We supply and set up machinery for arable farms on heavy clay, one farm at a time. In autumn our customers run short of drivers, so we need a driverless, self-propelled diesel plough.

1. It ploughs a closed, roughly rectangular field up and down by itself and lays every slice the same way. We open the first furrow and can prepare the field's ends with an ordinary plough.
2. It cuts one furrow of up to 310 x 200 mm in heavy clay, with a draft of 7 kN. We must be able to set the width down to 250 mm, and the depth by hand from 170 to 270 mm, to suit each farm.
3. It works at 4.5 km/h or more, also up a 5% slope.
4. It leaves at most 7 m unploughed at each end.
5. A buried stone may cost one cheap part and half an hour in the field, no more.
6. It runs four hours on one filling. The electrics are 12 V, and a farm mechanic can repair them with a test lamp.
7. Anyone can stop it from either end or from the side. A cut control cable stops it. If it loses the furrow, it stops within 6 m.
8. For shed and trailer: at most 10.5 m long, 2.5 m wide, 2.4 m high and 2,000 kg.
9. The drive wheels use our stock 9.5-32 tyres, 1,250 mm across. Their centres fit eight M16 bolts on a 203.2 mm circle, with a 152.4 mm pilot.
10. We take two a year. It is a middle-priced machine: cost matters, but less than days lost in the season.
11. The maker is a farm-machinery works with welding, machining and sheet-metal shops. Outside suppliers offer forging, casting, gear cutting, moulding, heat treatment, spinning, hydraulics and coating.

**Design reasoning**

## What the furrow asks

Draft is 7 kN. At an estimated 1,950 kg, rolling resistance of 10% adds 1.9 kN and the slope 1.0 kN, so the wheels must pull 9.9 kN. One drive wheel runs in the open furrow. With a track of 1,281 mm and a furrow 200 deep, the carriage leans asin(200/1281) = 9°. A stone can load the share's point far beyond the draft.

## Going back without turning

| Choice | Taken | Alternative | Why it loses |
|---|---|---|---|
| Field's end | Reverse, with a body at each end | Turn round | It would have to turn within 7 m and find the furrow wall again blind |
| Changing bodies | One beam tipping on the axle | A lift for each body | Two cylinders and two circuits; the beam needs one |
| What tips | The beam alone | The whole carriage | Engine, oil and fuel would rock at every reversal |
| Drive | Pump and a motor for each wheel | Gearbox, differential, reversing clutch | Tipping needs oil anyway, and steering is then a small bleed from one motor |
| Wheel motor | 400 cm³ with 5:1 gears | Direct drive | 3.35 kNm at 125 bar would take about 1,940 cm³ a wheel |

The body behind the axle works. Tipping the beam from 5° one way to 5° the other lifts a share's point by 329 mm (1835 sin 10° + 685 (1 − cos 10°)). At 7° a second this takes 1.4 s.

## Keeping the share level and the leg straight

The beam is 80 x 100 x 6 box section. Each outer end is turned back 9° on slotted flanges, so landside and coulter stand upright while the carriage leans.

The outer beam hangs on an M16 pivot, with an M10 grade 8.8 shear bolt 150 behind it. The bolt fails at about 2 x 58 mm² x 480 MPa = 56 kN. With the point 547 below the pivot, that is 15 to 16 kN on the point. The leg's neck, 114 x 20, then sees about 130 MPa.

The coulter's 32 mm stem yields at about 3 kN near the disc's lower edge, so its arm has a release of its own: an M16 pivot behind the stem, and an M6 grade 8.8 shear bolt 50 below it. The bolt fails at about 20 mm² x 480 MPa = 9.6 kN. With the disc's lower edge 283 below the pivot, that is 1.7 kN there. In work, at an estimated 0.8 kN up and 0.5 kN back, the bolt bears half of its load. Once it breaks, the disc swings back and up by 150, out of the soil at a depth of 200. At 270 about 50 of it stay in the soil.

## Following the last furrow

A hinged arm at each end carries two guide wheels, 3,240 from the axle. Between one pass and the next the arm must shift sideways by a furrow's width. It therefore swings on a king pin 440 from the axle. The inner stop at 3.2° lets it in by 2800 sin 3.2° = 156 mm, just enough for the 155 of a 310 furrow, and keeps it clear of the share's wing. The outer stop stands at 3.7°, which gives 181: at 3.2° the arm would meet it before the steering switch's outer step at 169. A spring holds the wheels to the wall, and a two-step switch on the leading arm steers by bleeding 15% from one motor.

Ahead of each arm a feeler wheel runs on the unploughed land. The user opens a cross furrow 600 wide at each end. When the wheel has dropped 80 into it, a cam switch reverses the drive and tips the beam.

## Force against capacity

| Motion | Needs | Has |
|---|---|---|
| Each drive wheel | 9.9/2 x 0.625 = 3.1 kNm | 690 x 5 x 0.97 = 3.35 kNm; 4.66 at relief |
| Wheel shaft, 56 neck | 4.66 kNm torque, 2.7 kNm bending and the end bolt's 145 kN: about 320 MPa | Alloy steel 42CrMo4, yield about 650 MPa if quenched and tempered; fatigue at the neck has to be worked out |
| Pinion bearings | 690 Nm on a 28 mm radius: 14 kN on the busier one | NJ207, catalogue rating about 56 kN |
| Engine | 45 cm³ x 17.5 MPa/2π = 125 Nm before losses, about 139 with a pump efficiency of 0.9 | 140 Nm; the lower relief pressure called for below must restore a margin |
| Beam tilt | 7 x 0.685 = 4.8 kNm, plus an estimated 2 from the coulter | 50/25 cylinder at 620: 7 kNm each way, plus about 1 of soil |
| Arm swing | About 210 N, estimated, from wheel toe and lean | 5.2 kN x 150/2800 = 280 N on the leading wheels |
| Depth screw | 7/2.51 = 2.8 kN without draft | M20 in bronze, about 60 N at the crank |

The tilt margin is thin. At full draft only about 0.5 kN is left on the depth wheel, which is the beam's stop. The coulter's load has to be measured, and if the wheel lifts, the reducing valve must be set above its 59 and 76 bar.

## Pieces for two machines a year

| Family | Material | Process and what it asks |
|---|---|---|
| Gear cases, trumpets, drums | Cast iron | Sand cast and machined; 1.5° draft on the cases |
| Wheel hubs | Ductile iron | Sand cast, turned, broached |
| Gears; wheel shafts | 16MnCr5; 42CrMo4 | Hobbed; necks give the hob run-out |
| Frames, beams, arms | S355 | Sawn sections and laser-cut plate, welded; shims take up unmachined faces |
| Rim halves | S355 | Spun over a mandrel, bolted in pairs |
| Tanks and covers | DC01, S235 | Laser-cut, folded or rolled |
| Shares | 42CrMo4 | Laser-cut, bevelled, hardened, ground |
| Mouldboards, heels, coulter discs | Wear steel 450 HB | Laser-cut; boards rolled, discs ground |
| Bushes, depth nuts | Phosphor bronze | Turned |

No dedicated press tool or die pays at this volume. All twelve small wheels and coulters share one hub with two sealed 6205 bearings. Engine, pump, motors, valves, brakes, cylinder, bearings and switches are bought.

## Stopping without a computer

Stop buttons, wands, overrun switch and engine switches lie in series with one holding relay. If anything opens, the spools centre, the pump unloads and the spring brakes close. The chain loops out through both arm cables, both reversing switches' leads, both steering switches' cables and those of the pilot valve's four sections, on two cores linked at the far end. Cables are clipped along the arms and cross the hinge in free bows. Hoses run from one valve bank to motors, brakes and cylinder.

## Assembly and service

Build both final drives and close them on the centre plate. Slide the beam onto the far trumpet, then fit that side's brake and hub. Bolt on the two frames, then fit the near brake and hub. Coulters, depth legs, plough bodies and depth wheels follow, then arms, cylinder, engine and covers. The drive wheels go on last. Shares, heels and boards unbolt, the sump has a cleaning hatch, and the depth sockets have grease nipples.

## Check against the brief

| Need | Verdict |
|---|---|
| 1 Works alone, slices one way | To be tested; a body of each hand |
| 2 Draft and width | Pull met, 10.7 kN at the motors' rated 125 bar and 14.9 at the present relief pressure, against 9.9. Tyre grip of at least 0.55 (9.9 of 19.1 kN, more as the small wheels take some weight) to be tested; on wet clay the furrow must be set narrower. To hold 310 there, the drive wheels need ballast, but only 50 kg are left under the limit, and the trip bars need them, so wet clay may still miss it. More ballast must come off for shed and trailer, and stay within the tyres' load. Width met from 230 to 310: at 310 the arm's outer stop lies 12 beyond the steering switch's outer step, and below 230 the switch would run out of travel |
| 2 Depth | Met: 152 to 301 mm |
| 3 Speed | Missed, by my estimate: 21.2 rpm x 3.93 m = 5.0 km/h, with torque for the slope, but 10% of tyre slip and oil leakage uses up the margin. At this pull I expect more, so the pump must grow, with a valve bank, filter and cooler for more than their present 90 l/min, a lower relief pressure to spare the engine and a shorter lost-furrow delay. That delay must still outlast the run from the last furrow's end to the cross furrow, so pump and delay have to be worked out together. The speed is then to be tested |
| 4 Strip at the ends | To be checked: about 6.1 m as drawn, but before a fence the reach of the trip bars called for below comes on top, and 7 − 6.1 = 0.9 m is left for it. Alternate furrows end raggedly inside the strip |
| 5 Stones | Share met for the part, one shear bolt; the half hour isn't shown, so swinging the body back and changing the bolt has to be timed. Nothing stops the machine at once when it breaks: a switch there must open the stop chain, and its cable's way across the axle to the tipping beam has to be worked out. Coulter also met for the part, its own shear bolt, which lets go at 1.7 kN and whose change has to be timed as well, but here too nothing stops the machine, which ploughs on without that coulter: a second switch, on the same cable, must open the stop chain |
| 6 Four hours; repair | Met: 41 litres at about 8.6 l/h on full power is 4.8 h. The electrics are 12 V, controlled by relays and switches only |
| 7 Stopping by hand | Met: a button on each arm's end and one beside the controls, all in the stop chain |
| 7 Cut cable | Met but for one cable: the chain loops through the steering, tipping, travel and run cables too. Outside it, a cut in the first would let the machine run on until it loses the furrow, and a cut in the second would let it reverse with the wrong body down. After a cut in either of the others it would stand with the holding relay still set, and drive off if the ends touched. The cable of the hand valve's switch still lies outside the chain, which must loop through it too, as nothing shows that a cut there stops the machine |
| 7 Lost furrow | To be tested: 3.5 s x 1.39 m/s = 4.9 m plus braking. For 6 s after a reversal the first overrun step is bridged, and only the second step and the feeler switch keep watch |
| 8 Size | Met: 9.2 m with the feelers level, 1.98 m with the arms swung out, 2.08 m high |
| 8 Mass | 1,950 kg estimated, 1,810 of drawn pieces and 140 of oil, fuel, hoses and cables; to be weighed. The 50 left must carry the trip bars and whatever the larger pump, valve bank, filter and cooler weigh more; if they can't, the frames must be lightened |
| 9 Wheels | Met: W8 x 32 rims, eight M16 on 203.2 and a 152.4 pilot; the far wheel is turned over on a 75 mm spacer to clear a wide furrow's wall |
| 10 Cost | Not costed; made and bought parts have to be priced before release |

The gravest weakness is that nothing senses a person ahead. The machine may only work in a closed, empty field. Each end needs a full-width trip bar in the stop chain, reaching further ahead than the machine takes to stop; that distance must be measured, and bars longer than (10.5 − 9.2)/2 = 0.65 m an end must fold for shed and trailer.

The model that follows doesn't have the trip bars, the chain's loop to the hand valve's switch, the switches at the shear bolts of share and coulter or the larger pump with its valves, filter and cooler yet. All of them hold up its release, the trip bars first.

design.py (build123d, millimetres) builds the pieces and their assembly, and ends with product, the parts list, where each made piece names the folder of its shop programs. Part 1 of 6:

FILE: design.py
"""Driverless two-way tipping plough: a diesel carriage on one driven axle, a beam that tips about the axle
with a plough body at each end, and two guide arms that steer it along the last furrow and whose feelers reverse it at the headland."""
import math
from collections import Counter, defaultdict, namedtuple

from build123d import *


Turned = namedtuple("Turned", "start outside inside", defaults=[()])  # steps of (diameter, z where it ends[, chamfer])
Bar = namedtuple("Bar", "section length start end", defaults=[0, 0])  # start, end: bevels of the saw cuts
Folded = namedtuple("Folded", "t start heading run")  # run: straights, and bends as (angle, inside radius)
Teeth = namedtuple("Teeth", "module count shift backlash angle addendum", defaults=[20, 1])  # involute gears and splines; addendum: in modules
Neck = namedtuple("Neck", "d start end radius")  # the hob runs out into it


def sin(a):
    return math.sin(math.radians(a))


def cos(a):
    return math.cos(math.radians(a))


def tan(a):
    return math.tan(math.radians(a))


def slope(rise, run):
    return math.degrees(math.atan2(rise, run))


def polar(r, a):
    return r * cos(a), r * sin(a)


def ring_of(count, r, first=0):
    return [polar(r, first + k * 360 / count) for k in range(count)]


def through(t, radius, *corners):
    """A folded section whose underside runs through these corners; the metal lies to its left."""
    legs = [(math.dist(a, b), slope(b[1] - a[1], b[0] - a[0])) for a, b in zip(corners, corners[1:])]
    run = [legs[0][0]]
    for (_, before), (length, after) in zip(legs, legs[1:]):
        turn = (after - before + 180) % 360 - 180
        setback = (radius + t * (turn > 0)) * tan(abs(turn) / 2)
        run[-1:] = [run[-1] - setback, (turn, radius), length - setback]
    return Folded(t, corners[0], legs[0][1], run)


# ---------------------------------------------------------------- standard sizes
PITCH = {5: 0.8, 6: 1, 8: 1.25, 10: 1.5, 12: 1.75, 16: 2, 18: 1.5, 20: 2.5, 42: 2, 45: 2, 52: 2}
CLEAR = {5: 5.5, 6: 6.6, 8: 9, 10: 11, 12: 13.5, 16: 17.5, 20: 22}
HEXAGON = {6: (10, 4, 5.2), 8: (13, 5.3, 6.8), 10: (16, 6.4, 8.4), 12: (18, 7.5, 10.8), 16: (24, 10, 14.8),
           20: (30, 12.5, 18)}  # across flats, head, nut
CAP_HEAD = {5: (8.5, 4), 10: (16, 8), 12: (18, 10), 20: (30, 17)}  # head, key
SUNK_HEAD, SUNK_BY = 2.24, 0.3  # ISO 10642, times the thread; heads lie this far below the face
PLOUGH_HEAD, PLOUGH_NECK, PLOUGH_SQUARE = 21, 7, 12.5  # plough bolt M12: its smooth head, the depth of its square neck, and the square hole for that
SCREW_SINK, PLOUGH_SINK = 10 * SUNK_HEAD + 2 * SUNK_BY, PLOUGH_HEAD + 2 * SUNK_BY
WASHER_16 = (17, 30, 3)  # ISO 7089
COPPER_RING_T = 1.5  # DIN 7603 A, under the oil plugs
WIDE_KEY, NARROW_KEY = (18, 11, 56, 7), (10, 8, 40, 5)  # DIN 6885 A: width, height, length, depth in the shaft
KEY_PLAY, KEY_TIGHT, KEYWAY_R, ROOT_R = 0.3, 0.04, 0.5, 0.375  # over a key; its P9 seat in the shaft; corners of keyways, and of tooth roots in modules
TAPER_BEARING, PINION_BEARING, SOCKET_BEARING, HUB_BEARING = (65, 100, 23), (35, 72, 17), (45, 85, 19), (25, 52, 15)  # 32013, NJ207, NJ209, 6205 with two seals
SEAL = (80, 100, 10)  # DIN 3760 AS
TWO_BOLT, SAE_PILOT_D, SAE_PILOT_L = [(-73, 0), (73, 0)], 101.6, 9.7  # SAE B flange of pump and motors
PUMP_SPLINE, PUMP_SHAFT_D, PUMP_SHAFT_L = Teeth(25.4 / 16, 13, 0, 0.1, 30, 0.5), 21.8, 41  # SAE B shaft: ANSI B92.1, 13 teeth of 16/32 pitch
MOTOR_SPLINE, MOTOR_SHAFT_D, MOTOR_SHAFT_L, MOTOR_SPLINE_L = Teeth(25.4 / 12, 14, 0, 0.1, 30, 0.5), 31.7, 56, 36  # the motors' 1 1/4 inch shaft: ANSI B92.1, 14 teeth of 12/24 pitch
SHIMS = (30.1, 42, 2)  # a pack of DIN 988 rings, made up to suit each weldment
Union = namedtuple("Union", "tube thread bore hose threaded_inside")
SUCTION_UNION, RETURN_UNION = Union(42, 52, 36, 50, True), Union(35, 45, 30, 38, False)  # ISO 8434-1 42L and 35L, with a cone of 24 degrees
DOWEL_D, RIGHT_THROUGH = 12, 700
EDGE_BREAK = 0.5  # cut edges that a hand meets are rounded with a hand-held flap disc, before the coat
SEAT_TIGHT, HOUSING_TIGHT, PILOT_PLAY, BEAD_TIGHT = 0.02, 0.015, 0.12, 2.2  # bearing on its shaft (m5) and in its housing (M7); a large spigot; a tyre's bead on its seat
TAPER_HOUSING, PINION_HOUSING, SOCKET_HOUSING, HUB_HOUSING = (bearing[1] - HOUSING_TIGHT for bearing in (TAPER_BEARING, PINION_BEARING, SOCKET_BEARING, HUB_BEARING))


def threaded(d, start, length):
    """The steps of a relief groove and a thread that follow a shoulder at start."""
    return [(d - 1.5 * PITCH[d], start + 2 * PITCH[d]), (d, start + length, 0.8 * PITCH[d])]


def both_ends(steps):
    """A piece that is turned alike at both ends; its steps run outward from the middle."""
    other = [(d, -start, *edge) for (d, _, *edge), (_, start, *_) in zip(steps[:0:-1], steps[-2::-1])]
    return Turned(-steps[-1][1], other + steps)


def tip_d(teeth):
    return teeth.module * (teeth.count + 2 * teeth.addendum + 2 * teeth.shift)


def splined_bore(teeth):
    return teeth.module * (teeth.count - 2 * min(teeth.addendum, 0.8))


def square(side, wall):
    return {"type": "box", "w": side, "h": side, "wall": wall, "r": 2 * wall}


def flat(thick, wide):
    return {"type": "rect", "w": thick, "h": wide}


def tube(d, wall):
    return {"type": "tube", "d": d, "wall": wall}


def solid_round(d):
    return {"type": "round", "d": d}


# ---------------------------------------------------------------- drive wheels (z: outward from the middle of the machine)
TYRE_D, TYRE_W, WHEEL_AT = 1250, 240, 580
AXLE_Z = TYRE_D / 2
TREAD_BARS, TREAD_H, TREAD_ANGLE = 22, 36, 42
RIM_R, SEAT_TAPER, RIM_HALF_W, RIM_T, WELL_R, SEAT_FROM = 817.6 / 2, 5, 101.5, 4, 392, 60  # W8 x 32, ISO 4251-3
DRIVE_RIM = through(RIM_T, 8, (335, 0), (WELL_R, 0), (WELL_R, 36), (RIM_R - (RIM_HALF_W - SEAT_FROM) * tan(SEAT_TAPER), SEAT_FROM), (RIM_R, RIM_HALF_W), (428, RIM_HALF_W), (436, 113))
RIM_LUGS, RIM_BOLT_R, LUG_W, LUG_T = 6, 356, 70, 10
LUG_BOLTS, SEAM_BOLTS = ring_of(RIM_LUGS, RIM_BOLT_R, 90), ring_of(RIM_LUGS, 368)  # those between the lugs hold the halves against the tyre's air
Valve = namedtuple("Valve", "d r angle z")
DRIVE_VALVE = Valve(16, WELL_R - RIM_T, 15, 21)  # its hole in the rim's well
HUB_FACE, DISC_T, DISC_DISH, DISC_R = 600, 6, 45, 265
SPACER_T = 75  # the far wheel is turned over and stands on a spacer, so that it clears the wall of a furrow 310 wide
TRACK = 2 * HUB_FACE + DISC_T + SPACER_T
PILOT_D, WHEEL_BOLTS = 152.4, ring_of(8, 203.2 / 2, 22.5)  # tractor wheel centre, 8 on 203.2
WHEEL_DISC = through(DISC_T, 14, (PILOT_D / 2 + 0.3, 0), (135, 0), (185, DISC_DISH), (DISC_R, DISC_DISH))
TRACK_SPACER = Turned(HUB_FACE, [(240, HUB_FACE + SPACER_T, 1), (PILOT_D, HUB_FACE + SPACER_T + 12, 1)], [(PILOT_D + 0.2, HUB_FACE + 37, 1), (125, HUB_FACE + SPACER_T + 12, 1)])
LUG_RISE = HUB_FACE + DISC_DISH - LUG_T - WHEEL_AT - RIM_T
RIM_LUG = through(LUG_T, 25, (200, LUG_RISE), (255, LUG_RISE), (318, 0), (378, 0))

# ---------------------------------------------------------------- final drives (z: outward)
MODULE, SHIFT, BACKLASH = 4, 0.3, 0.2
PINION_TEETH, GEAR_TEETH = Teeth(MODULE, 14, SHIFT, BACKLASH), Teeth(MODULE, 70, -SHIFT, BACKLASH)
SHAFT_SPLINE = Teeth(1.5, 40, 0, 0.1)  # its flanks bear 55 MPa at most, at the relief valve's torque
MOTOR_RATED, MOTOR_PEAK, GEAR_YIELD, RATIO = 690, 960, 0.97, GEAR_TEETH.count / PINION_TEETH.count  # Nm at 125 and 175 bar
WHEEL_RATED, WHEEL_PEAK = (round(torque * RATIO * GEAR_YIELD) for torque in (MOTOR_RATED, MOTOR_PEAK))
CENTRES = MODULE * (PINION_TEETH.count + GEAR_TEETH.count) / 2
PINION_AT = (0, -CENTRES)
PLATE_HALF, CASE_FLANGE, CASE_ROOF, CASE_FACE = 20, 38, 88, 115
CASE_R, CASE_NOSE_R, CASE_WALL, CASE_RIM, CASE_DRAFT, SPOT_D, SPOT_DEPTH = 152, 86, 10, 42, 1.5, 24, 2
CASE_SLANT = math.degrees(math.asin((CASE_R - CASE_NOSE_R) / CENTRES))
CASE_BOLT_OUT = 27
CASE_BOLTS = [polar(CASE_R + CASE_BOLT_OUT, a) for b in (65, 18, -CASE_SLANT) for a in (b, 180 - b)]
CASE_BOLTS += [(x, y - CENTRES) for a in (-CASE_SLANT, -90, 180 + CASE_SLANT) for x, y in [polar(CASE_NOSE_R + CASE_BOLT_OUT, a)]]
CASE_DOWELS = [polar(CASE_R + CASE_BOLT_OUT, a) for a in (42, 138)]
DOWEL_SLOT_L = 14  # one dowel locates a case half; the other clocks it, in a slot that points to the first
TOWER_BOLTS, DRAIN_PLUG = [(-100, 85), (-50, 122), (50, 122), (100, 85)], (0, -75 - CENTRES)
LEVEL_PLUG = (125, 0)  # the oil stands at the axle's height: both inner wheel bearings dip in it, also when the carriage leans
TRUMPET_BOLTS = ring_of(6, 83)
MOTOR_BOLTS = [(x, y - CENTRES) for x, y in TWO_BOLT]
PLATE_WINDOW_D, PLATE_EAR = 220, (640, 180, 45)  # ears: length, height, centre above the axle
PINION_SEAT, BEARING_SHOULDER_D = PLATE_HALF - PINION_BEARING[2], 62
JOURNAL_D, COLLAR_SEAT_D, TRUMPET_FLANGE, TRUMPET_END = 125, 120, 130, 495
THRUST_AT, COLLAR_AT, COLLAR_FACE = 145, 345, 405
INNER_BEARING_AT, OUTER_BEARING_AT, SEAL_AT = 105, 457, 484
INNER_SHOULDER, OUTER_CONE = INNER_BEARING_AT + TAPER_BEARING[2], OUTER_BEARING_AT + TAPER_BEARING[2]
TRUMPET = Turned(INNER_BEARING_AT, [(JOURNAL_D - PILOT_PLAY, CASE_FACE, 1), (200, TRUMPET_FLANGE), (140, THRUST_AT), (JOURNAL_D - 0.06, COLLAR_AT, 1), (COLLAR_SEAT_D - PILOT_PLAY, TRUMPET_END, 1)],
                 [(TAPER_HOUSING, INNER_SHOULDER, 1), (90, OUTER_BEARING_AT), (TAPER_HOUSING, TRUMPET_END, 1)])
SHAFT_D, GEAR_BACK, HUB_END, SETTING_T = tip_d(SHAFT_SPLINE), 46, HUB_FACE + 35, 3
SETTING_RING = Turned(0, [(74, SETTING_T, 0.3)], [(TAPER_BEARING[0] + 0.2, SETTING_T, 0.3)])  # faced to suit until the taper bearings have 0.05 of end play
WHEEL_SHAFT = Turned(GEAR_BACK + 1, [(SHAFT_D, INNER_BEARING_AT + 1, 1), (TAPER_BEARING[0] + SEAT_TIGHT, INNER_SHOULDER, 1.5), (74, OUTER_BEARING_AT - SETTING_T),
                                     (TAPER_BEARING[0] + SEAT_TIGHT, OUTER_CONE - 1, 1.5), (SHAFT_D, HUB_END - 1, 1)])
NECK_L, END_TAP, SPLINE_LEAD_IN = 24, 40, 2  # the lead-in of a splined bore clears the radius of the neck
SHAFT_NECKS = [Neck(56, start, start + NECK_L, 6) for start in (INNER_BEARING_AT + 1.8 - NECK_L, OUTER_CONE - 1.8)]
SHAFT_SPLINES = [(GEAR_BACK, SHAFT_NECKS[0].start + 5.5), (SHAFT_NECKS[1].end - 5.5, HUB_END)]
GEAR_FROM, GEAR_TO = 26, CASE_ROOF - 9
FINAL_GEAR = Turned(GEAR_FROM, [(tip_d(GEAR_TEETH), GEAR_TO), (100, CASE_ROOF - 2), (78, INNER_BEARING_AT)], [(230, GEAR_BACK), (splined_bore(SHAFT_SPLINE), INNER_BEARING_AT, SPLINE_LEAD_IN)])
MOTOR_SPIGOT, MOTOR_SEAT_D, MOTOR_FACE = CASE_ROOF + SOCKET_BEARING[2], SAE_PILOT_D + 0.1, CASE_FACE + 30
MOTOR_TIP = MOTOR_FACE - MOTOR_SHAFT_L  # an adapter sets the motor out, so that the socket for its shaft ends beside the pinion's teeth
PINION_END, SOCKET_FLOOR, SOCKET_DRILL = MOTOR_TIP + MOTOR_SPLINE_L - 2, MOTOR_TIP - 8, 25
PINION = Turned(PINION_SEAT, [(PINION_BEARING[0] + SEAT_TIGHT, PLATE_HALF, 1), (44, GEAR_FROM - 2), (tip_d(PINION_TEETH), CASE_ROOF),
                              (SOCKET_BEARING[0] + SEAT_TIGHT, PINION_END, 1)])
PINION_SPLINE, ADAPTER_HALF = (MOTOR_TIP - 2, PINION_END), 61
MOTOR_ADAPTER = Turned(MOTOR_SPIGOT + 0.3, [(SAE_PILOT_D, CASE_FACE), (180, MOTOR_FACE)], [(74, MOTOR_FACE - 10), (MOTOR_SEAT_D, MOTOR_FACE)])
END_PLATE_T = 10
END_PLATE = Turned(0, [(84, END_PLATE_T)], [(CLEAR[20], END_PLATE_T)])
HUB_BACK, HUB_BODY_D = HUB_FACE - 20, 110
WHEEL_HUB = Turned(OUTER_CONE, [(SEAL[0], 502, 1), (HUB_BODY_D - 0.1, HUB_BACK, 1), (250, HUB_FACE, 1), (PILOT_D, HUB_FACE + 12, 1), ((150, 110), HUB_END)],
                   [(splined_bore(SHAFT_SPLINE), HUB_END, SPLINE_LEAD_IN)])
CAP_T = 20
HUB_CAP = Turned(0, [(104, 8), ((104, 56), CAP_T)], [(CLEAR[20], CAP_T)])
DRUM_BORE, DRUM_SCREWS = 260, ring_of(2, 100)
TOWER_T, TOWER_FOOT_T, BACKPLATE_T = 12, 15, 5
DRUM_D, DRUM_GAP, DRUM_LAP = 280, 3, 12  # the backplate's lip laps the drum's mouth
BRAKE_DRUM = Turned(COLLAR_FACE + TOWER_T + BACKPLATE_T + DRUM_GAP, [(DRUM_D, HUB_BACK, 1)], [(DRUM_BORE, HUB_BACK - 20, 1), (HUB_BODY_D, HUB_BACK, 1)])
COLLAR_BOLTS, COLLAR_TAP, COLLAR_KEY_AT = ring_of(8, 82, 22.5), 26, (COLLAR_AT + COLLAR_FACE) / 2 + 1
AXLE_COLLAR = Turned(COLLAR_AT, [(200, COLLAR_FACE, 1)], [(COLLAR_SEAT_D, COLLAR_FACE, 1)])
MOTOR_FLANGE, MOTOR_END, MOTOR_D = MOTOR_FACE + 16, MOTOR_FACE + 197, 112
MOTOR_PORT = (70, 22, MOTOR_FACE + 135)

# ---------------------------------------------------------------- small wheels (z: from the axle's collar)
HUB_L, HUB_D, SMALL_RIM_T, HUB_BOLT_R = 70, 64, 3, 45
HUB_FLANGE, HUB_BOLTS = HUB_L / 2 - SMALL_RIM_T, ring_of(4, HUB_BOLT_R, 45)
SMALL_HUB = Turned(0, [(HUB_D, HUB_FLANGE - 12), (112, HUB_FLANGE), (HUB_D, HUB_L)],
                   [(HUB_HOUSING, HUB_BEARING[2]), (44, HUB_L - HUB_BEARING[2]), (HUB_HOUSING, HUB_L)])
COLLAR_D, COLLAR_L, PAIR_GAP, SHANK_D = 32, 30, 70, 25
HUB_SPACER = Turned(0, [(COLLAR_D, HUB_L - 2 * HUB_BEARING[2])], [(HUB_BEARING[0] + 0.2, HUB_L - 2 * HUB_BEARING[2])])
Wheel = namedtuple("Wheel", "d width seat_r half_w")
GUIDE_WHEEL, DEPTH_WHEEL = Wheel(420, 100, 101.5, 32), Wheel(330, 90, 76, 32)  # 4.00-8 on 2.50 x 8, 3.50-6 on 2.50 x 6
GUIDE_RIM_BOLTS, DEPTH_RIM_BOLTS, SMALL_VALVE_D = ring_of(4, 84), ring_of(4, HUB_BOLT_R), 8.5  # they hold the halves together when a wheel is off its hub
NUT_ROOM_D, AXLE_WASHER_T = 14, 6  # holes in the hub's flange for the depth rim's nuts; the washer bridges the thread's relief
AXLE_WASHER = Turned(0, [(COLLAR_D, AXLE_WASHER_T, 0.3)], [(20.3, AXLE_WASHER_T, 0.3)])


def small_valve(wheel):
    return Valve(SMALL_VALVE_D, wheel.seat_r - SMALL_RIM_T, 45, 15)


def small_rim(wheel):
    r, w = wheel.seat_r, wheel.half_w
    return through(SMALL_RIM_T, 5, (HUB_D / 2 + 0.3, 0), (r, 0), (r, w), (r + 11, w), (r + 15, w + 6))


def axle_end(seat):
    return [(HUB_BEARING[0] - 0.02, seat - 1), *threaded(20, seat - 1, 35)]


STUB_AXLE = Turned(-COLLAR_L - 50, [(SHANK_D - 0.1, -COLLAR_L), (COLLAR_D, 0), *axle_end(HUB_L)])
GUIDE_AXLE = both_ends([(COLLAR_D, PAIR_GAP / 2), *axle_end(PAIR_GAP / 2 + HUB_L)])
COULTER_COLLAR, COULTER_ARM_T = 26, 12
COULTER_AXLE = Turned(-COULTER_COLLAR - COULTER_ARM_T - 4, [(SHANK_D - 0.1, -COULTER_COLLAR), (COLLAR_D, 0), *axle_end(HUB_L)])
SLEEVE_D, SLEEVE_L, SLEEVE_BOLTS = 58, 110, (-30, 30)
CLAMP_SLEEVE = Turned(-SLEEVE_L / 2, [(SLEEVE_D, SLEEVE_L / 2)], [(COLLAR_D + 0.4, SLEEVE_L / 2)])

# ---------------------------------------------------------------- carriage
HEAVY, MEDIUM, LIGHT, STAY, POST = square(80, 8), square(60, 4), square(50, 4), flat(12, 25), flat(20, 40)
FRAME_TOP, RAIL_FROM, SUPPORT_X, FOOT_T = 710, 200, 1840, 20
RAIL_Z, RAIL_Y = FRAME_TOP - 40, -PLATE_HALF - FOOT_T - 40
RAIL_NEAR, RAIL_FAR, RAIL_UNDER = RAIL_Y - 40, RAIL_Y + 40, FRAME_TOP - 80
RAIL = Bar(HEAVY, SUPPORT_X + 40 - RAIL_FROM)
FOOT_SIZE, FOOT_X, FOOT_BOLTS = (120, 180), 260, [(x, z) for x in (-35, 35) for z in (-65, 65)]
FOOT_DOWEL_D, FOOT_DOWELS = 16, [(0, z) for z in (-65, 65)]
SUPPORT_Y, SUPPORT_RAISED = RAIL_NEAR - 30, 125
SUPPORT_SOCKET, SUPPORT_STEM, AXLE_UP = Bar(MEDIUM, 240), Bar(LIGHT, 620), 30
ROD_OUT, ROD_L, ROD_LUG, STEM_LUG_UP, SOCKET_LUG_Z = 62, 440, (60, 40, 15), 245, 760
SIDE_Y, SIDE_FROM, SIDE_TO = -400, 380, 1480
SIDE_RAIL, OUTRIGGER, OUTRIGGERS_X = Bar(MEDIUM, SIDE_TO - SIDE_FROM), Bar(MEDIUM, RAIL_NEAR - SIDE_Y - 60), (560, 1440)
DECK_T, DECK_FROM = 3, 330
DECK_TOP = FRAME_TOP + DECK_T
DECK = through(DECK_T, 4, (SIDE_Y - DECK_T, FRAME_TOP + 60), (SIDE_Y - DECK_T, FRAME_TOP), (RAIL_FAR - 12, FRAME_TOP))
CASING_X, CASING_Y, CASING_TOP, CASING_T, CASING_FOOT = (362, 684), (-390, -150), 920, 2, 30
CASING = through(CASING_T, 3, (CASING_X[0] - CASING_FOOT, DECK_TOP), (CASING_X[0] + CASING_T, DECK_TOP), (CASING_X[0] + CASING_T, CASING_TOP - CASING_T),
                 (CASING_X[1] - CASING_T, CASING_TOP - CASING_T), (CASING_X[1] - CASING_T, DECK_TOP), (CASING_X[1] + CASING_FOOT, DECK_TOP))
CASING_BOLTS = [(CASING_X[0] - 17, -315), (CASING_X[0] - 17, -180), (CASING_X[1] + 17, -180)]
DOOR_Y, DOOR_TOP, DOOR_BOLTS = -272, 900, [(CASING_X[1] + 17, y) for y in (-320, -290)]  # the relay unit is reached and drawn out through it
CASING_DOOR = through(CASING_T, 3, (CASING_X[1] - CASING_T, DOOR_TOP - 1), (CASING_X[1] - CASING_T, DECK_TOP), (CASING_X[1] + CASING_FOOT, DECK_TOP))
RELAY_AT, RELAY_SIZE, SOCKET_ROWS, SOCKET_PITCH = (486, -290), (170, 90, 130), (22, 54, 86), 24
CABLE_D, LANES, CLEATS_X = 8, 7, (379, 800)
LANES_Y = [CASING_Y[1] + 7 + (CABLE_D + 1) * k for k in range(LANES)]
OIL_X, OIL_Y, OIL_TOP, OIL_T = (725, 1230), (-260, 40), 925, 3
OIL_TROUGH = through(OIL_T, 4, (OIL_Y[0], OIL_TOP - OIL_T), (OIL_Y[0], DECK_TOP), (OIL_Y[1], DECK_TOP), (OIL_Y[1], OIL_TOP - OIL_T))
OIL_FILLER, OIL_PORT, WALL_IN = (1150, 0), (-40, 775), 5
GLASS_X, GLASS_HOLES, GLASS_HOLE_D = 1080, (775, 845), 10
BAFFLE_X, BAFFLE_Y, BAFFLE_TOP, DOWNFLOW, DOWNFLOW_AT = 810, -120, 890, (90, 100), (1155, -195)  # the returning oil goes round the baffle and down into the sump
SUMP_X, SUMP_Y, SUMP_FLOOR, SUCTION_Z = (730, 1290), (-335, -125), 330, 560  # under the deck: tank and sump hold 70 l
SUMP_MIDDLE = sum(SUMP_Y) / 2
SUMP = through(OIL_T, 4, (SUMP_X[0], FRAME_TOP), (SUMP_X[0], SUMP_FLOOR), (SUMP_X[1], SUMP_FLOOR), (SUMP_X[1], FRAME_TOP))
HATCH_X, HATCH, HATCH_RIM, HATCH_RING_T, HATCH_COVER_T, SEAL_T, SEAL_SQUEEZE = 875, (200, 130), 32, 12, 10, 2, 0.3  # for cleaning, and for the strainer
HATCH_BOLTS = [(a * (HATCH[0] + HATCH_RIM) / 2 * (0.85 if b else 1), b * (HATCH[1] + HATCH_RIM) / 2) for a in (-1, 0, 1) for b in (-1, 0, 1) if a or b]
UNION_BODY, UNION_END, CONE_L, HOSE_END_L, STRAINER = 15, 31, 12, 95, (86, 150)
NECK_D, NECK_IN, NECK_SHOULDER = 40, 6, 18
TANK_NECK = Turned(0, [(NECK_D - 0.2, NECK_IN), (NECK_D + 8, NECK_SHOULDER), *threaded(42, NECK_SHOULDER, 18)], [(32, 36)])  # for a filler cap
FUEL_NIPPLE = Turned(0, [(11.8, 5), (18, 12), (10, 35)], [(6, 35)])
PANEL_T, PANEL_Y, SHELF_TOP, PANEL_X, SHELF_TO = 4, -256, 1220, (450, 1090), 1310
VALVE_PANEL = through(PANEL_T, 5, (RAIL_FAR, SHELF_TOP), (PANEL_Y, SHELF_TOP), (PANEL_Y, OIL_TOP), (PANEL_Y + 60, OIL_TOP))
BANK_Z, BANK_H, BANK_DEPTH, SECTIONS, SECTION_W, FIRST_SECTION = 985, 80, 135, 6, 104, 505
SECTIONS_X = [FIRST_SECTION + k * SECTION_W for k in range(SECTIONS)]
BANK_PORTS_X = [x + s * 27 for x in SECTIONS_X for s in (-1, 1)]
BANK_BOLTS = [(x, BANK_Z) for x in (SECTIONS_X[0], SECTIONS_X[2], SECTIONS_X[-1])]
GAUGES, GAUGE_Y, GAUGE_D, PIPE_L, PIPE_THREAD = 5, -372, 80, 84, 20
PIPE_FLATS, PIPE_RELIEF = 22, 3
STANDPIPE = Turned(-PIPE_THREAD, [(18, -PIPE_RELIEF, 1.2), (15.75, 0), (PIPE_FLATS / cos(30), PIPE_L), *threaded(18, PIPE_L, PIPE_THREAD)],
                   [(6, PIPE_L + PIPE_THREAD)])  # gauge and port threads M18 x 1.5
PILOT_PITCH, FIRST_PILOT, PILOT_END_T, SHELF_VALVE_Y = 92, 574, 16, -165
SHELF_VALVES = [FIRST_PILOT + k * PILOT_PITCH for k in range(4)]  # the sections of the pilot valve: steering, tipping, travel, run
PILOT_FEET = [(x, SHELF_VALVE_Y) for x in (SHELF_VALVES[0], SHELF_VALVES[-1])]
STOP_AT, WAND_AT = (1250, -110), (965, -185)
HORN_AT = (1120, -165)  # it warns of every start and reversal
REDUCER_AT, BYPASS_AT, CREEP_AT = (795, -85), (850, 960), (954, 960)
UNIT_BOLT = 22
FILTER_AT, FILTER_H = (1345, -295), 270
GANTRY_X, GANTRY_UNDER, GANTRY_TO = 620, 1250, 245
GANTRY_POST, GANTRY_ARM = Bar(HEAVY, GANTRY_UNDER + 80 - RAIL_UNDER), Bar(HEAVY, GANTRY_TO - RAIL_FAR - 80)
POST_Y, STAY_POST_X, VALVE_POST_X, MAST_X, STRUT_Z = RAIL_NEAR - POST["w"] / 2, 1275, 1410, 1650, 930
POST_FACE = RAIL_NEAR - POST["w"]
STAY_POST, MAST, STRUT = Bar(POST, 195), Bar(POST, 495), Bar(STAY, MAST_X - VALVE_POST_X - 40)
LEVER_Z, LEVER_L, LEVER_ANGLE, LEVER_SWING, LEVER_Y, VALVE_BOLT = 1205, 520, 41, 70, POST_FACE - 82, 24
VALVE_POST = Bar(POST, LEVER_Z + 40 - DECK_TOP)
LEVER_D, LEVER_TAIL, LEVER_CLAMP = 22, 30, 24
HAND_LEVER, LEVER_GRIP = Bar(solid_round(LEVER_D), LEVER_TAIL + LEVER_L), Turned(0, [(16, 25), ((16, 26), 45), (26, 65, 4)])
LONG_STAY_ENDS, SHORT_STAY_ENDS = [(STAY_POST_X - 10, 885), (MAST_X + 10, 1020)], [(MAST_X - 5, 1110), (SUPPORT_X - 30, 840)]
STAND_X, STAND_TOP, STAND_CLEAR, STAND_PIN_UP, SOLE = 1130, FRAME_TOP - 10, 190, 50, (70, 70, 8)
STAND_LEG, STAND_FOOT, STAND_STEPS = Bar(square(50, 4.5), 470), Bar(square(40, 3), 420), (0, 95, 190)
STAND_BRACE_ENDS = [(1275, FRAME_TOP - 60), (STAND_X, 315)]
KEEPER_X, KEEPER_LOW = 995, 250  # the chain on which the stand's pin hangs
STEP_D, STEP_R = 16, 32
STAND_LEG_HOLES, STAND_TIE = [STAND_PIN_UP + 40 * k for k in range(3)], Bar(solid_round(STEP_D), 120)
STEP_RAIL = [(590, SIDE_Y - STEP_D / 2, STAND_TOP), (590, SIDE_Y - STEP_D / 2, 625), (STAND_X - 25, SIDE_Y - STEP_D / 2, 625)]
BEARERS_X, BEARER, BEARER_Y, ENGINE_BOLTS_Y = (-700, -380), Bar(flat(80, 25), 300), -175, (-150, 100)
BATTERY_AT, BATTERY, TRAY_T = (-975, RAIL_Y), (353, 175, 190), 5
BATTERY_PLAY, PAD_T, PAD_SQUEEZE, FUSE_AT = 0.5, 5, 1, (-840, -245)  # play each side of the largest case that EN 50342 L5 allows
BATTERY_TRAY = through(TRAY_T, 6, *[(s * (BATTERY[0] / 2 + TRAY_T + BATTERY_PLAY), z) for s, z in ((-1, 50), (-1, 0), (1, 0), (1, 50))])
STRAP_T, STRAP_W, STRAP_BOLT = 3, 30, BATTERY[1] / 2 + 28
STRAP_HALF = [(BATTERY[1] / 2 + out, z) for out, z in ((BATTERY_PLAY, BATTERY[2] + PAD_T - PAD_SQUEEZE), (BATTERY_PLAY, 0), (45, 0))]
STRAP = through(STRAP_T, 4, *[(-y, z) for y, z in STRAP_HALF[::-1]], *STRAP_HALF)
GUARD_R, GUARD_Z, GUARD_UNDER, GUARD_T, GUARD_LIP_W, GUARD_ARC = 520, 905, 940, 3, 110, 130
GUARD_LIP = Folded(GUARD_T, polar(GUARD_R - 6, 90 - GUARD_ARC / 2), 180 - GUARD_ARC / 2, [5, (GUARD_ARC, GUARD_R - 6 - GUARD_T), 5])
LEFT_WAND = (-915, -245)

# ---------------------------------------------------------------- engine (x: from the flywheel housing's face), fuel tank and bonnet
ENGINE_X, CRANK_Z, ENGINE_BASE = -170, 990, FRAME_TOP + 25
CYLINDERS_X, ADAPTER_L, ADAPTER_FLANGE, ADAPTER_BOLTS, PUMP_TAP = (-480, -340, -200), 94, 14, ring_of(4, 105, 45), 28
PUMP_ADAPTER = Turned(-8, [(124.9, 0), (240, ADAPTER_FLANGE), (180, ADAPTER_L)], [(SAE_PILOT_D, ADAPTER_L, 1)])
STUB_D, COUPLING_D, COUPLING_FROM, COUPLING_HUB_L, SPIDER_L = 38, 80, -36, 45, 24  # jaw coupling of size 38
STUB_END, COUPLING_KEY_AT, COUPLING_SCREW_AT = COUPLING_FROM + COUPLING_HUB_L, COUPLING_FROM + COUPLING_HUB_L / 2, 4.5
EXHAUST_AT, EXHAUST_FROM, EXHAUST_TOP, EXHAUST_BOLT, EXHAUST_FLANGE_T, GASKET_T = (-140, -260), 1430, 2080, 50, 10, 2
EXHAUST_FOOT = EXHAUST_FROM + GASKET_T + EXHAUST_FLANGE_T
EXHAUST, SILENCER, SILENCER_UP, SILENCER_END_T = Bar(tube(42, 2), EXHAUST_TOP - EXHAUST_FOOT), Bar(tube(60, 2), 440), 70, 3
SILENCER_HOLES, SILENCER_HOLE_D = range(SILENCER_UP + 45, SILENCER_UP + SILENCER.length, 50), 12
HOOD = Pos(140, 0, 1330) * Rot(0, -3, 0)  # the foot of the tank's arched end
TANK_HALF, TANK_H, TANK_L, TANK_R, SHEET_T, DASH_IN, TANK_IN, STAND_T = 190, 445, 330, 163, 2, 16, 55, 8
TANK_SHELL = through(SHEET_T, TANK_R, (TANK_HALF, 0), (TANK_HALF, TANK_H), (-TANK_HALF, TANK_H), (-TANK_HALF, 0))
BONNET_HALF, BONNET_H, BONNET_X, BONNET_HEM, BONNET_LEG = TANK_HALF + STAND_T + SHEET_T, TANK_H + STAND_T + SHEET_T, (-910, -110), 150, 85
BONNET = through(SHEET_T, TANK_R + STAND_T + SHEET_T, (BONNET_HALF, 0), (BONNET_HALF, BONNET_H), (-BONNET_HALF, BONNET_H), (-BONNET_HALF, 0))
WINDOW_X, WINDOW_Z, WINDOW_SLANT, WINDOW_R = (-715, -160), (215, 330), 30, 40
BEAD, BEAD_Z, DASH_SILL = Bar(tube(12, 1.5), 630), 202, Bar(flat(DASH_IN, 4), 2 * (TANK_HALF - SHEET_T))
BONNET_BOLTS = [(-868, 40), (-375, 168)]
INSTRUMENTS, INSTRUMENT_D, GROMMET_D, GROMMET_LIP = [(-55, 365), (60, 365), (0, 225)], 52, 57, 2
LAMPS, LAMP_D, LAMP_GROMMET_D = [(-150, 280), (-140, 215), (0, 300), (120, 225)], 16, 20
KNOBS = [(110 * k, 40) for k in (-1, 0, 1)]
FUEL_FILLER_X, FUEL_OUTLET = -82, (-290, -100)
STAND_BOLTS = [(-265, 1130), (-205, 1130)]
STARTER_AT, GENERATOR_AT, CLEANER_AT = (-120, -195, -60), (-540, 190, 40), (-330, 0, 540)
COOLER_X, COOLER_Y, COOLER_Z, COOLER_BOLTS, COOLER_LUG_T = (-675, -305), (-245, -185), (1165, 1325), [(-580, 1147), (-440, 1147)], 6  # in the blowers' intake

# ---------------------------------------------------------------- tipping beam (from the axle, along the beam)
TILT, TILT_RANGE, WORK_TILT = 3, 10, 5
BEAM_Y, BEAM_H, BEAM_W, BEAM_FROM, JACK_X = 200, 100, 80, 95, 2510
JACK_Y, BEAM_END, BEAM_CAP_T = BEAM_Y - (BEAM_W + MEDIUM["w"]) / 2, JACK_X + 35, 4  # the depth leg stands beside the beam
# With its far wheel in a furrow 200 deep the carriage leans 9 degrees. The beam's outer ends are turned back by as much on slotted flanges,
# about the furrow's direction, so that coulter and landside stand upright and the share cuts level; the slots serve furrows to 330 deep
CANT, FLANGE_X, FLANGE_D, FLANGE_T, FLANGE_BOLT_R, FLANGE_SLOT = 9, 1500, 200, 15, 76, 8
FLANGE = Pos(FLANGE_X, BEAM_Y, 0) * Rot(0, -WORK_TILT, 0)
LEVELLED, FLANGE_BOLTS = FLANGE * Rot(CANT, 0, 0) * FLANGE.inverse(), ring_of(4, FLANGE_BOLT_R, CANT / 2)
BEAM_SECTION, OUTER_FROM = {"type": "box", "w": BEAM_W, "h": BEAM_H, "wall": 6, "r": 12}, FLANGE_X + FLANGE_T / cos(WORK_TILT)
BEAM = Bar(BEAM_SECTION, 2 * FLANGE_X - OUTER_FROM - BEAM_FROM, end=-WORK_TILT)
# Each outer beam hangs between two cheeks, on a pivot that lies 255 ahead of the share's point and 545 above it. At 16 kN on the point the
# shear bolt behind the pivot lets go, and the body swings back and up, clear of a furrow 200 deep after 30 degrees
TRIP_X, SHEAR_X, TRIP_END, TRIP_CHEEK_T, TRIP_CHEEK_H, CHEEK_GAP = 1585, 1735, 35, 10, (150, 70), 0.05  # the cheeks are welded with the beam bolted between them
TRIP_BOLTS, OUTER_START = [(TRIP_X, 16), (SHEAR_X, 10)], TRIP_X - TRIP_END
OUTER_BEAM = Bar(BEAM_SECTION, BEAM_END - OUTER_START)
PIVOT_SLEEVE, SHEAR_SLEEVE = (Turned(0, [(SHANK_D - 0.1, BEAM_W)], [(d + 0.5, BEAM_W)]) for _, d in TRIP_BOLTS)
BUSH_FLANGE, BEAM_HUB_D, BEAM_BORE, END_PLAY = 5, 170, 140, 0.4
BEAM_HUB_L = COLLAR_AT - THRUST_AT - 2 * BUSH_FLANGE - END_PLAY
BUSH_L, GREASE_AT = 50, 120
BEAM_HUB = Turned(0, [(BEAM_HUB_D, BEAM_HUB_L)], [(BEAM_BORE, BUSH_L + 1, 1), (BEAM_BORE - 4, BEAM_HUB_L - BUSH_L - 1), (BEAM_BORE, BEAM_HUB_L, 1)])
BEAM_BUSH = Turned(-BUSH_FLANGE, [(164, 0), (BEAM_BORE + 0.09, BUSH_L, 1)], [(JOURNAL_D + 0.14, BUSH_L, 1)])  # the bore closes as the bush is pressed in
CHEEK_T, CHEEK_R, CHEEK_L = 10, 100, 380
LUG_UP, TILT_LUG_T, EYE_W, PIN_D, BALL_D = 40, 12, 20, 20, 29  # the cylinder's eyes have spherical bearings GEEW 20
CLEVIS_W = EYE_W + 1 + 2 * TILT_LUG_T
CLEVIS_PIN = Turned(-8, [(30, 0), (PIN_D - 0.06, CLEVIS_W), *threaded(16, CLEVIS_W, 26)])
RAM_BORE, RAM_ROD, RAM_CLOSED, RAM_STROKE = 50, 25, 387, 220
LEG_T, LEG_LUG_T, LEG_LUG, LEG_HEEL_R = 20, 10, (2250, 2495, -122), 30  # the lugs are welded with the leg bolted between them
LEG_Y, LEG_BOLTS = BEAM_Y - 8, [(2290, -88), (2455, -88)]  # the bolts straddle the leg's neck, which stays straight until the shear bolt lets go
DEPTH_AXLE, DEPTH_DOWN, DEPTH_UP, LEG_TOP, SOCKET_FROM, SOCKET_TOP = -110, 40, 110, 117, -35, 265
DEPTH_SOCKET, DEPTH_LEG = Bar(MEDIUM, SOCKET_TOP - SOCKET_FROM), Bar(LIGHT, LEG_TOP - DEPTH_AXLE + AXLE_UP)
SOCKET_NOTCH, NOTCH_R, SOCKET_CAP, NUT_FLANGE, NUT_L, WASHER_T = (36, 55), 8, (56, 56, 12), 8, 30, 3
DEPTH_NUT = Turned(-NUT_L, [(41.8, 0), (49, NUT_FLANGE)], [(22, -14), (20, NUT_FLANGE, 1.5)])
NUT_SCREWS = 22
GREASE_BOSS, GREASE_HOLES, GREASE_HOLE_D = Turned(0, [(25, 14)], [(8, 14, 0.2)]), (100, 220), 6  # for the leg, and for the spindle
CRANK_PLAY = 1  # the cap is plate as rolled; in work the wheel's load holds the spindle up against its thrust washer
SPINDLE_COLLAR, STOP_NUT_AT, CRANK_AT = LEG_TOP + NUT_FLANGE + DEPTH_UP, LEG_TOP - NUT_L - DEPTH_DOWN, SOCKET_TOP + SOCKET_CAP[2] + CRANK_PLAY
CRANK_BOSS, CRANK, CRANK_PIN_D = Bar(flat(36, 36), 30), Bar(solid_round(16), 175), 6
DEPTH_SPINDLE = Turned(STOP_NUT_AT - 26, [(20, SPINDLE_COLLAR - 5, 2), (16.2, SPINDLE_COLLAR), (36, SOCKET_TOP - WASHER_T), (19.95, CRANK_AT + CRANK_BOSS.length)])
STOP_COLLAR_L = 20
STOP_COLLAR = Turned(-STOP_COLLAR_L, [(36, 0)], [(20, 0, 1.5)])  # screwed on the spindle's end and pinned
THRUST_WASHER = Turned(0, [(38, WASHER_T, 0.3)], [(20.2, WASHER_T, 0.3)])
COULTER_AT, COULTER_D, COULTER_T, COULTER_BEVEL, COULTER_LAND = (2040, -250), 380, 4, 20, 0.4
COULTER_STEM_AT, COULTER_STEM = (1865, -210), Bar(solid_round(COLLAR_D), 335)
# The coulter's arm is bolted to a head on the stem: a pivot, and a shear bolt below it that lets go at 1.7 kN on the disc's lower edge
COULTER_HEAD, COULTER_HEAD_AT = (85, 95), (COULTER_STEM_AT[0] + 22.5, -180.5)
COULTER_TRIP = [((COULTER_STEM_AT[0] + 38, -157), 16), ((COULTER_STEM_AT[0] + 38, -207), 6)]
# A pad sets the coulter out, so that its disc rises beside the beam: by 110, as far as the depth wheel
SLEEVE_UP, COULTER_PAD, COULTER_PAD_T = 35, (85, SLEEVE_L), 12
COULTER_Y = BEAM_Y - COULTER_PAD_T - (BEAM_W + SLEEVE_D) / 2

# ---------------------------------------------------------------- plough body (from the share's point: x to the rear, y to the furrow, z up)
BODY = Rot(0, -WORK_TILT, 0) * Pos(1835, LEG_Y - LEG_T, -685)
SHARE_ANGLE, LIFT, SHARE_W, CUT_W, BOARD_T, BOARD_R, BOARD_LEAD, SHARE_BEVEL = 42, 22, 140, 330, 8, 280, 15, 15
BOARD_FROM, BOARD_ARC, FROG_FROM, FROG_ARC, SUCTION = SHARE_W + BOARD_LEAD, 88, 75, 50, 10
WING = [(-BOARD_LEAD, 500), (60, 535), (140, 620), (220, 745), (300, 835), (360, 862), (405, 842), (430, 780)]  # up the board, along the edge
SHIN_TOP, TOP_EDGE = 310, [(352, 400), (408, 560), (430, 690)]
SHARE_BOLTS = [(-37, 235), (-37, 400)]  # short, with plain nuts: they end 14 above the edge, and so above heel and landside
BOARD_BOLTS, BRACE_AT = [(55, 310), (55, 445), (195, 440)], (210, 610)
BRACE_FOOT, BRACE_BOLT_OUT = (84, 40, 8), 40
BRACE_BOLT = (BRACE_AT[0], BRACE_AT[1] + BRACE_BOLT_OUT)
FROG_TO, LANDSIDE_T, BODY_L, SHARE_LAND = 480, 10, 935, 0.4
LANDSIDE = [(215, SUCTION), (BODY_L, SUCTION), (BODY_L, 100), (560, 125), (440, 125)]
LANDSIDE_BOLTS, HEEL, HEEL_AT, HEEL_BOLT = [(400, 52), (520, 52)], (130, 56, 10), (BODY_L - 65, SUCTION + 24), 35

# ---------------------------------------------------------------- guide arms (from the hinge pin) and feelers (from their pivot)
HINGE_Z, ARM_RANGE, HINGE_D, STOP_R = 980, 20, 30, 75
EAR_R, EAR_NECK_R, EAR_T, EAR_BORE, EAR_Y, FORK_L, FORK_X = 110, 80, 20, 38, 200, 145, 175
EAR_HOLES = [(FORK_X, -22), (FORK_X, 22), (-60, 0)]  # two vent the fork's tube, and all three hold the ear for boring
# The forks and the swing block are not machined on their faces: a pack of shims lies on each bush's flange that bears, and sets the end play
ARM_FLANGE = 3
THRUST_ROOM = ARM_FLANGE + SHIMS[2]
EAR_STEP = EAR_T + THRUST_ROOM
ARM_BUSH = Turned(END_PLAY / 2 - ARM_FLANGE, [(50, 0), (EAR_BORE + 0.08, EAR_T - 1)], [(HINGE_D + 0.1, EAR_T - 1)])  # the end play comes off its flange
HINGE_SPACER_L = EAR_Y - EAR_T / 2 - THRUST_ROOM - CASE_FACE - TOWER_FOOT_T
HINGE_SPACER = Turned(0, [(44, HINGE_SPACER_L)], [(HINGE_D + 0.2, HINGE_SPACER_L)])
HINGE_PIN_L = COLLAR_FACE + TOWER_T - CASE_FACE - TOWER_FOOT_T
HINGE_SPIGOT_D, HINGE_SPIGOT = 24, HINGE_PIN_L + TOWER_FOOT_T - 1
HINGE_PIN = Turned(-10, [(42, 0), (HINGE_D - 0.05, HINGE_PIN_L), (HINGE_SPIGOT_D, HINGE_SPIGOT), *threaded(20, HINGE_SPIGOT, 28)])
FORK_TUBE = Bar(HEAVY, FORK_L)
GUIDE_X, GUIDE_Y, GUIDE_Z, FURROW_W = 3240, 950, 680, 250
WALL_Y = LEG_Y - LEG_T + (AXLE_Z - FLANGE_X * sin(WORK_TILT)) * tan(CANT)  # the wall that the working body leaves; the last furrow's wall is FURROW_W further out
# The stem stands between the two guide wheels, so nothing else of the arm comes near the ploughed soil. Its head tube slides in a socket on
# the arm's end, by -40 to 30, which serves furrows of 230 to 310
STEM_Y, STEM_T = WALL_Y + (FURROW_W + GUIDE_WHEEL.width + HUB_L + PAIR_GAP) / 2, 20
GUIDE_SOCKET, SOCKET_PAD, SOCKET_BOLTS, BUTTON_SCREWS = Bar(square(70, 4), 160), (50, 160, 12), (-62, 62), [(0, -27), (0, 27)]
# Each arm swings sideways on a king pin in its fork, and is drawn midway between its places as leading and as trailing arm. A spring presses it toward the land with 150 to 280 N at the wheels:
# the leading wheels lie against the last furrow's wall, the trailing ones against the new wall, and the leading arm's switch steers the carriage
KING_X, KING_Y, SWING_T, SWING_BLOCK, BLOCK_FROM = 440, 270, 12, Bar(flat(60, 70), 210), 240

SWING_STOP_R, SWING_STOP_D, SWING_STOP_OFF, SPRING_R = 90, 40.8, 0.4, 150  # the stop pin stands off its bore's middle, so that the arm swings further out than in
SWING_GAP, BLOCK_BACK, SPRING_Y = SWING_BLOCK.section["h"] + 2 * THRUST_ROOM, KING_X - SWING_BLOCK.section["w"] / 2, KING_Y + SPRING_R
SWING_RANGE = [way * round(math.degrees(((SWING_STOP_D - HINGE_D + 0.05) / 2 + way * SWING_STOP_OFF) / SWING_STOP_R), 3) for way in (-1, 1)]  # in and out
SWING_RUN = round(math.degrees(math.asin(FURROW_W / 2 / (GUIDE_X - KING_X))), 2)  # the leading arm stands so far out when the furrow has its width
KING_PINS, SWING_TOP = [(KING_X, KING_Y), (KING_X - SWING_STOP_OFF, KING_Y + SWING_STOP_R)], SWING_GAP / 2 + SWING_T
SWING_PLATE = [(155, 237), (480, 237), (480, 392), (392, 392), (392, 450), (232, 450), (232, 352), (155, 352)]
KING_SPIGOT = 2 * SWING_TOP - 2 * PITCH[20]
KING_PIN = Turned(-10, [(42, 0), (HINGE_D - 0.05, SWING_GAP + SWING_T), (HINGE_SPIGOT_D, KING_SPIGOT), *threaded(20, KING_SPIGOT, 33)])
Coil = namedtuple("Coil", "wire outer active_coils free_length fitted_length")
ARM_SPRING, SPRING_SEAT, STRIKER = Coil(11, 56, 9, 172, 150), Bar(flat(25, 50), SWING_GAP), Bar(STAY, 45)  # 182 N/mm: 2.5 to 5.8 kN over the swing
SEAT_FACE = BLOCK_BACK - ARM_SPRING.fitted_length
# The arm stands so far out that it sinks past the share's wing, also when its spring has swung it in and the flanges are set for the deepest furrow
ARM_D, ARM_ENDS = 60, [(2 * KING_X - BLOCK_BACK, 415, HINGE_Z), (GUIDE_X - GUIDE_SOCKET.section["w"] / 2, GUIDE_Y, GUIDE_Z)]
ARM_SPLAY = math.degrees(math.acos((ARM_ENDS[1][0] - ARM_ENDS[0][0]) / math.dist(*ARM_ENDS)))
ARM_TUBE, CLIPS = Bar(tube(ARM_D, 8), math.dist(*ARM_ENDS), ARM_SPLAY, ARM_SPLAY), range(250, 2700, 580)
# The feeler's pin is held at both ends, by the stem and the head plate. It bears 12 kN on the wheel, the tube 4.4; 2 kN lever the arm up
STEM_FACE, HEAD_T, PIVOT_GAP, CAM_ROOM = STEM_Y - STEM_T / 2, 12, 95, 20
FEELER_BOSS, FEELER_BLOCK = Bar(flat(60, 60), 70), Bar(flat(50, 50), 70)
PIVOT, HEAD_Y, HEAD_Z = (3350, STEM_FACE - CAM_ROOM - FEELER_BOSS.length / 2, 610), STEM_FACE - PIVOT_GAP, GUIDE_Z - 1  # the tube is pressed to its socket's floor
HEAD_TUBE, HEAD_TOP, SOCKET_ROOF = Bar(square(60, 5), 675), HEAD_Z + 30, GUIDE_Z + GUIDE_SOCKET.section["h"] / 2
GUIDE_STEM = [(GUIDE_X + x, z) for x, z in ((-41, 170), (21, 170), (152, 600), (152, 690), (60, 732), (-55, 732), (-62, 580), (55, 560))]
FEELER_D, FEELER_WALL, FEELER_R, FEELER_KNEE, FEELER_CRANK, FEELER_DROP, FEELER_DIP = 42, 8, 126, 800, 400, 350, 45
FEELER_TIP = (FEELER_KNEE + FEELER_DROP * cos(FEELER_DIP), -FEELER_CRANK, -FEELER_DROP * sin(FEELER_DIP))
FEELER = [(FEELER_BOSS.section["w"] / 2, 0, 0), (170, 0, 0), (FEELER_KNEE, -FEELER_CRANK, 0), (FEELER_TIP[0] - 25 * cos(FEELER_DIP), -FEELER_CRANK, FEELER_TIP[2] + 25 * sin(FEELER_DIP))]
FEELER_LEVEL = math.degrees(math.asin((PIVOT[2] - DEPTH_WHEEL.d / 2) / math.hypot(*FEELER_TIP[::2]))) - slope(-FEELER_TIP[2], FEELER_TIP[0])
FEELER_RANGE, FEELER_RAISED = 30, 9
CAM_R, CAM_T, CAM_LIFT, CAM_RAMP, CAM_STOP_R = 70, 10, 5, 22, 54
SWITCH_GAP, SWITCH_STEPS, SWITCH_TRAVEL, SWITCH_SLOT = 0.5, (1.5, 3), 6, 4  # a switch has two contacts that act in turn, and is set in its slots
OVERRUN_LOBE, CLIMB_LOBE, CLIMB_LIFT, STOP_PIN_D = 91.4, 89.2, 2.75, 30
FEELER_STOP = Turned(-6, [(STOP_PIN_D + 8, 0), (STOP_PIN_D - 0.1, STEM_T + CAM_ROOM - 1)])  # the feeler falls on it in a deep cross furrow
SWITCH_BOLTS = [(-14, -80), (14, -80)]
EAR_TAPS, STEM_TAPS = [(x, EAR_R + SWITCH_GAP - z) for x, z in SWITCH_BOLTS], [(PIVOT[0] + z - CAM_R - SWITCH_GAP, PIVOT[2] + x) for x, z in SWITCH_BOLTS]
STEERING_TIP = BLOCK_BACK - round(SPRING_R * sin(SWING_RUN) - sum(SWITCH_STEPS) / 2, 1)  # the two steps lie 14 mm at the wheels to each side of the furrow's width
STEERING_TAPS = [(STEERING_TIP + z, SPRING_Y + x) for x, z in SWITCH_BOLTS]
PIVOT_BUSH_L, PIVOT_SPIGOT = PIVOT_GAP - 2 * SHIMS[2] - END_PLAY, HEAD_T + PIVOT_GAP + STEM_T - 2 * PITCH[20]
FEELER_BUSH = Turned(0, [(EAR_BORE + 0.08, PIVOT_BUSH_L)], [(HINGE_D + 0.1, PIVOT_BUSH_L)])
FEELER_PIN = Turned(-10, [(42, 0), (HINGE_D - 0.05, HEAD_T + PIVOT_GAP), (HINGE_SPIGOT_D, PIVOT_SPIGOT), *threaded(20, PIVOT_SPIGOT, 33)])

# ================================================================ sketches and features that many pieces share
X, Y, Z = Vector(1, 0, 0), Vector(0, 1, 0), Vector(0, 0, 1)
STANDING = (Align.CENTER, Align.CENTER, Align.MIN)


def aim(at, way, across=None):
    """A place whose z points along way."""
    way = Vector(way).normalized()
    across = Vector(across) if across is not None else X if abs(way.X) < 0.9 else Y
    return Plane(at, (across - way * across.dot(way)).normalized(), way).location


def upright(x, y, z):
    """A place for a plate that stands along the furrow."""
    return Pos(x, y, z) * Rot(90, 0, 0)


def spot(at, *point):
    return (at * Pos(*point)).position


def contour(start, steps, inside=False):
    """The (r, z) points of a turned surface, with its outer corners chamfered."""
    out, sign = [], -1 if inside else 1
    radii = [[d / 2 for d in (s[0] if isinstance(s[0], tuple) else (s[0], s[0]))] for s in steps]
    for k, ((r0, r1), (_, end, *edge)) in enumerate(zip(radii, steps)):
        edge = edge[0] if edge else 0.5
        before = min(edge, sign * (r0 - radii[k - 1][1]) if k else edge) * (r0 == r1)
        after = min(edge, sign * (r1 - radii[k + 1][0]) if k + 1 < len(steps) else edge) * (r0 == r1)
        out += [(r0 - sign * before, start), (r0, start + before)] if before > 0 else [(r0, start)]
        out += [(r1, end - after), (r1 - sign * after, end)] if after > 0 else [(r1, end)]
        start = end
    return [p for k, p in enumerate(out) if not k or math.dist(p, out[k - 1]) > 1e-6]


def half_section(sizes):
    outside = contour(sizes.start, sizes.outside)
    inside = contour(sizes.start, sizes.inside, True) if sizes.inside else [(0, sizes.start), (0, outside[-1][1])]
    return Plane.XZ * Face(Wire.make_polygon(outside + inside[::-1]))


def stations(folded):
    """Point and heading of a folded section's underside: at its start, and at the middle and end of each straight and bend."""
    point, heading = Vector(folded.start), folded.heading
    out = [(point, heading)]
    for part in folded.run:
        for _ in range(2):
            if isinstance(part, tuple):
                turn, radius = part[0] / 2, part[1] + folded.t * (part[0] > 0)
                point, heading = point + Vector(polar(2 * radius * sin(abs(turn) / 2), heading + turn / 2)), heading + turn
            else:
                point = point + Vector(polar(part / 2, heading))
            out.append((point, heading))
    return out


def folded_section(folded, plane=Plane.YZ):
    sides = [[p + Vector(polar(lift, heading + 90)) for p, heading in stations(folded)] for lift in (0, folded.t)]
    edges = [Edge.make_line(sides[0][k], sides[1][k]) for k in (0, -1)]
    for side in sides:
        for k, part in enumerate(folded.run):
            a, middle, b = side[2 * k:2 * k + 3]
            edges.append(Edge.make_three_point_arc(a, middle, b) if isinstance(part, tuple) else Edge.make_line(a, b))
    return plane * Face(Wire.combine(edges)[0])


def outline(points, radius=0):
    """A polygon with rounded corners."""
    face = Face(Wire.make_polygon(points))
    face = face if face.normal_at().Z > 0 else Face(Wire.make_polygon(points[::-1]))
    return face.fillet_2d(radius, face.vertices()) if radius else face


def hull(*circles):
    """The outline of a belt round circles (x, y, r), given anticlockwise."""
    ways = [slope(b[1] - a[1], b[0] - a[0]) - math.degrees(math.acos((a[2] - b[2]) / math.dist(a[:2], b[:2])))
            for a, b in zip(circles, circles[1:] + circles[:1])]
    edges = []
    for k, (x, y, r) in enumerate(circles):
        come, go, (x1, y1, r1) = ways[k - 1], ways[k], circles[(k + 1) % len(circles)]
        arc = [Vector(x, y) + Vector(polar(r, come + (go - come) % 360 * f)) for f in (0, 0.5, 1)]
        edges += [Edge.make_three_point_arc(*arc), Edge.make_line(arc[2], Vector(x1, y1) + Vector(polar(r1, go)))]
    return Face(Wire(edges))


def lobe(r, start, ramp, end, lift=CAM_LIFT):
    """A cam lobe on a disc of radius r, from angle start to end, with an even ramp at both ends."""
    rows = [(start, start + ramp, 0, 1), (start + ramp, end - ramp, 1, 1), (end - ramp, end, 1, 0)]
    arcs = [Edge.make_three_point_arc(*(polar(r + lift * (low + (high - low) * f), a + (b - a) * f) for f in (0, 0.5, 1))) for a, b, low, high in rows]
    return Face(Wire([*arcs, Edge.make_line(polar(r, end), (0, 0)), Edge.make_line((0, 0), polar(r, start))]))


def half_tooth(teeth, r):
    """Half the angle that a tooth takes up at radius r."""
    pitch_r = teeth.module * teeth.count / 2
    roll = math.acos(min(1, pitch_r * cos(teeth.angle) / r))
    thick = teeth.module * (math.pi / 2 + 2 * teeth.shift * tan(teeth.angle)) - teeth.backlash
    return math.degrees(thick / (2 * pitch_r) + tan(teeth.angle) - math.radians(teeth.angle) - math.tan(roll) + roll)
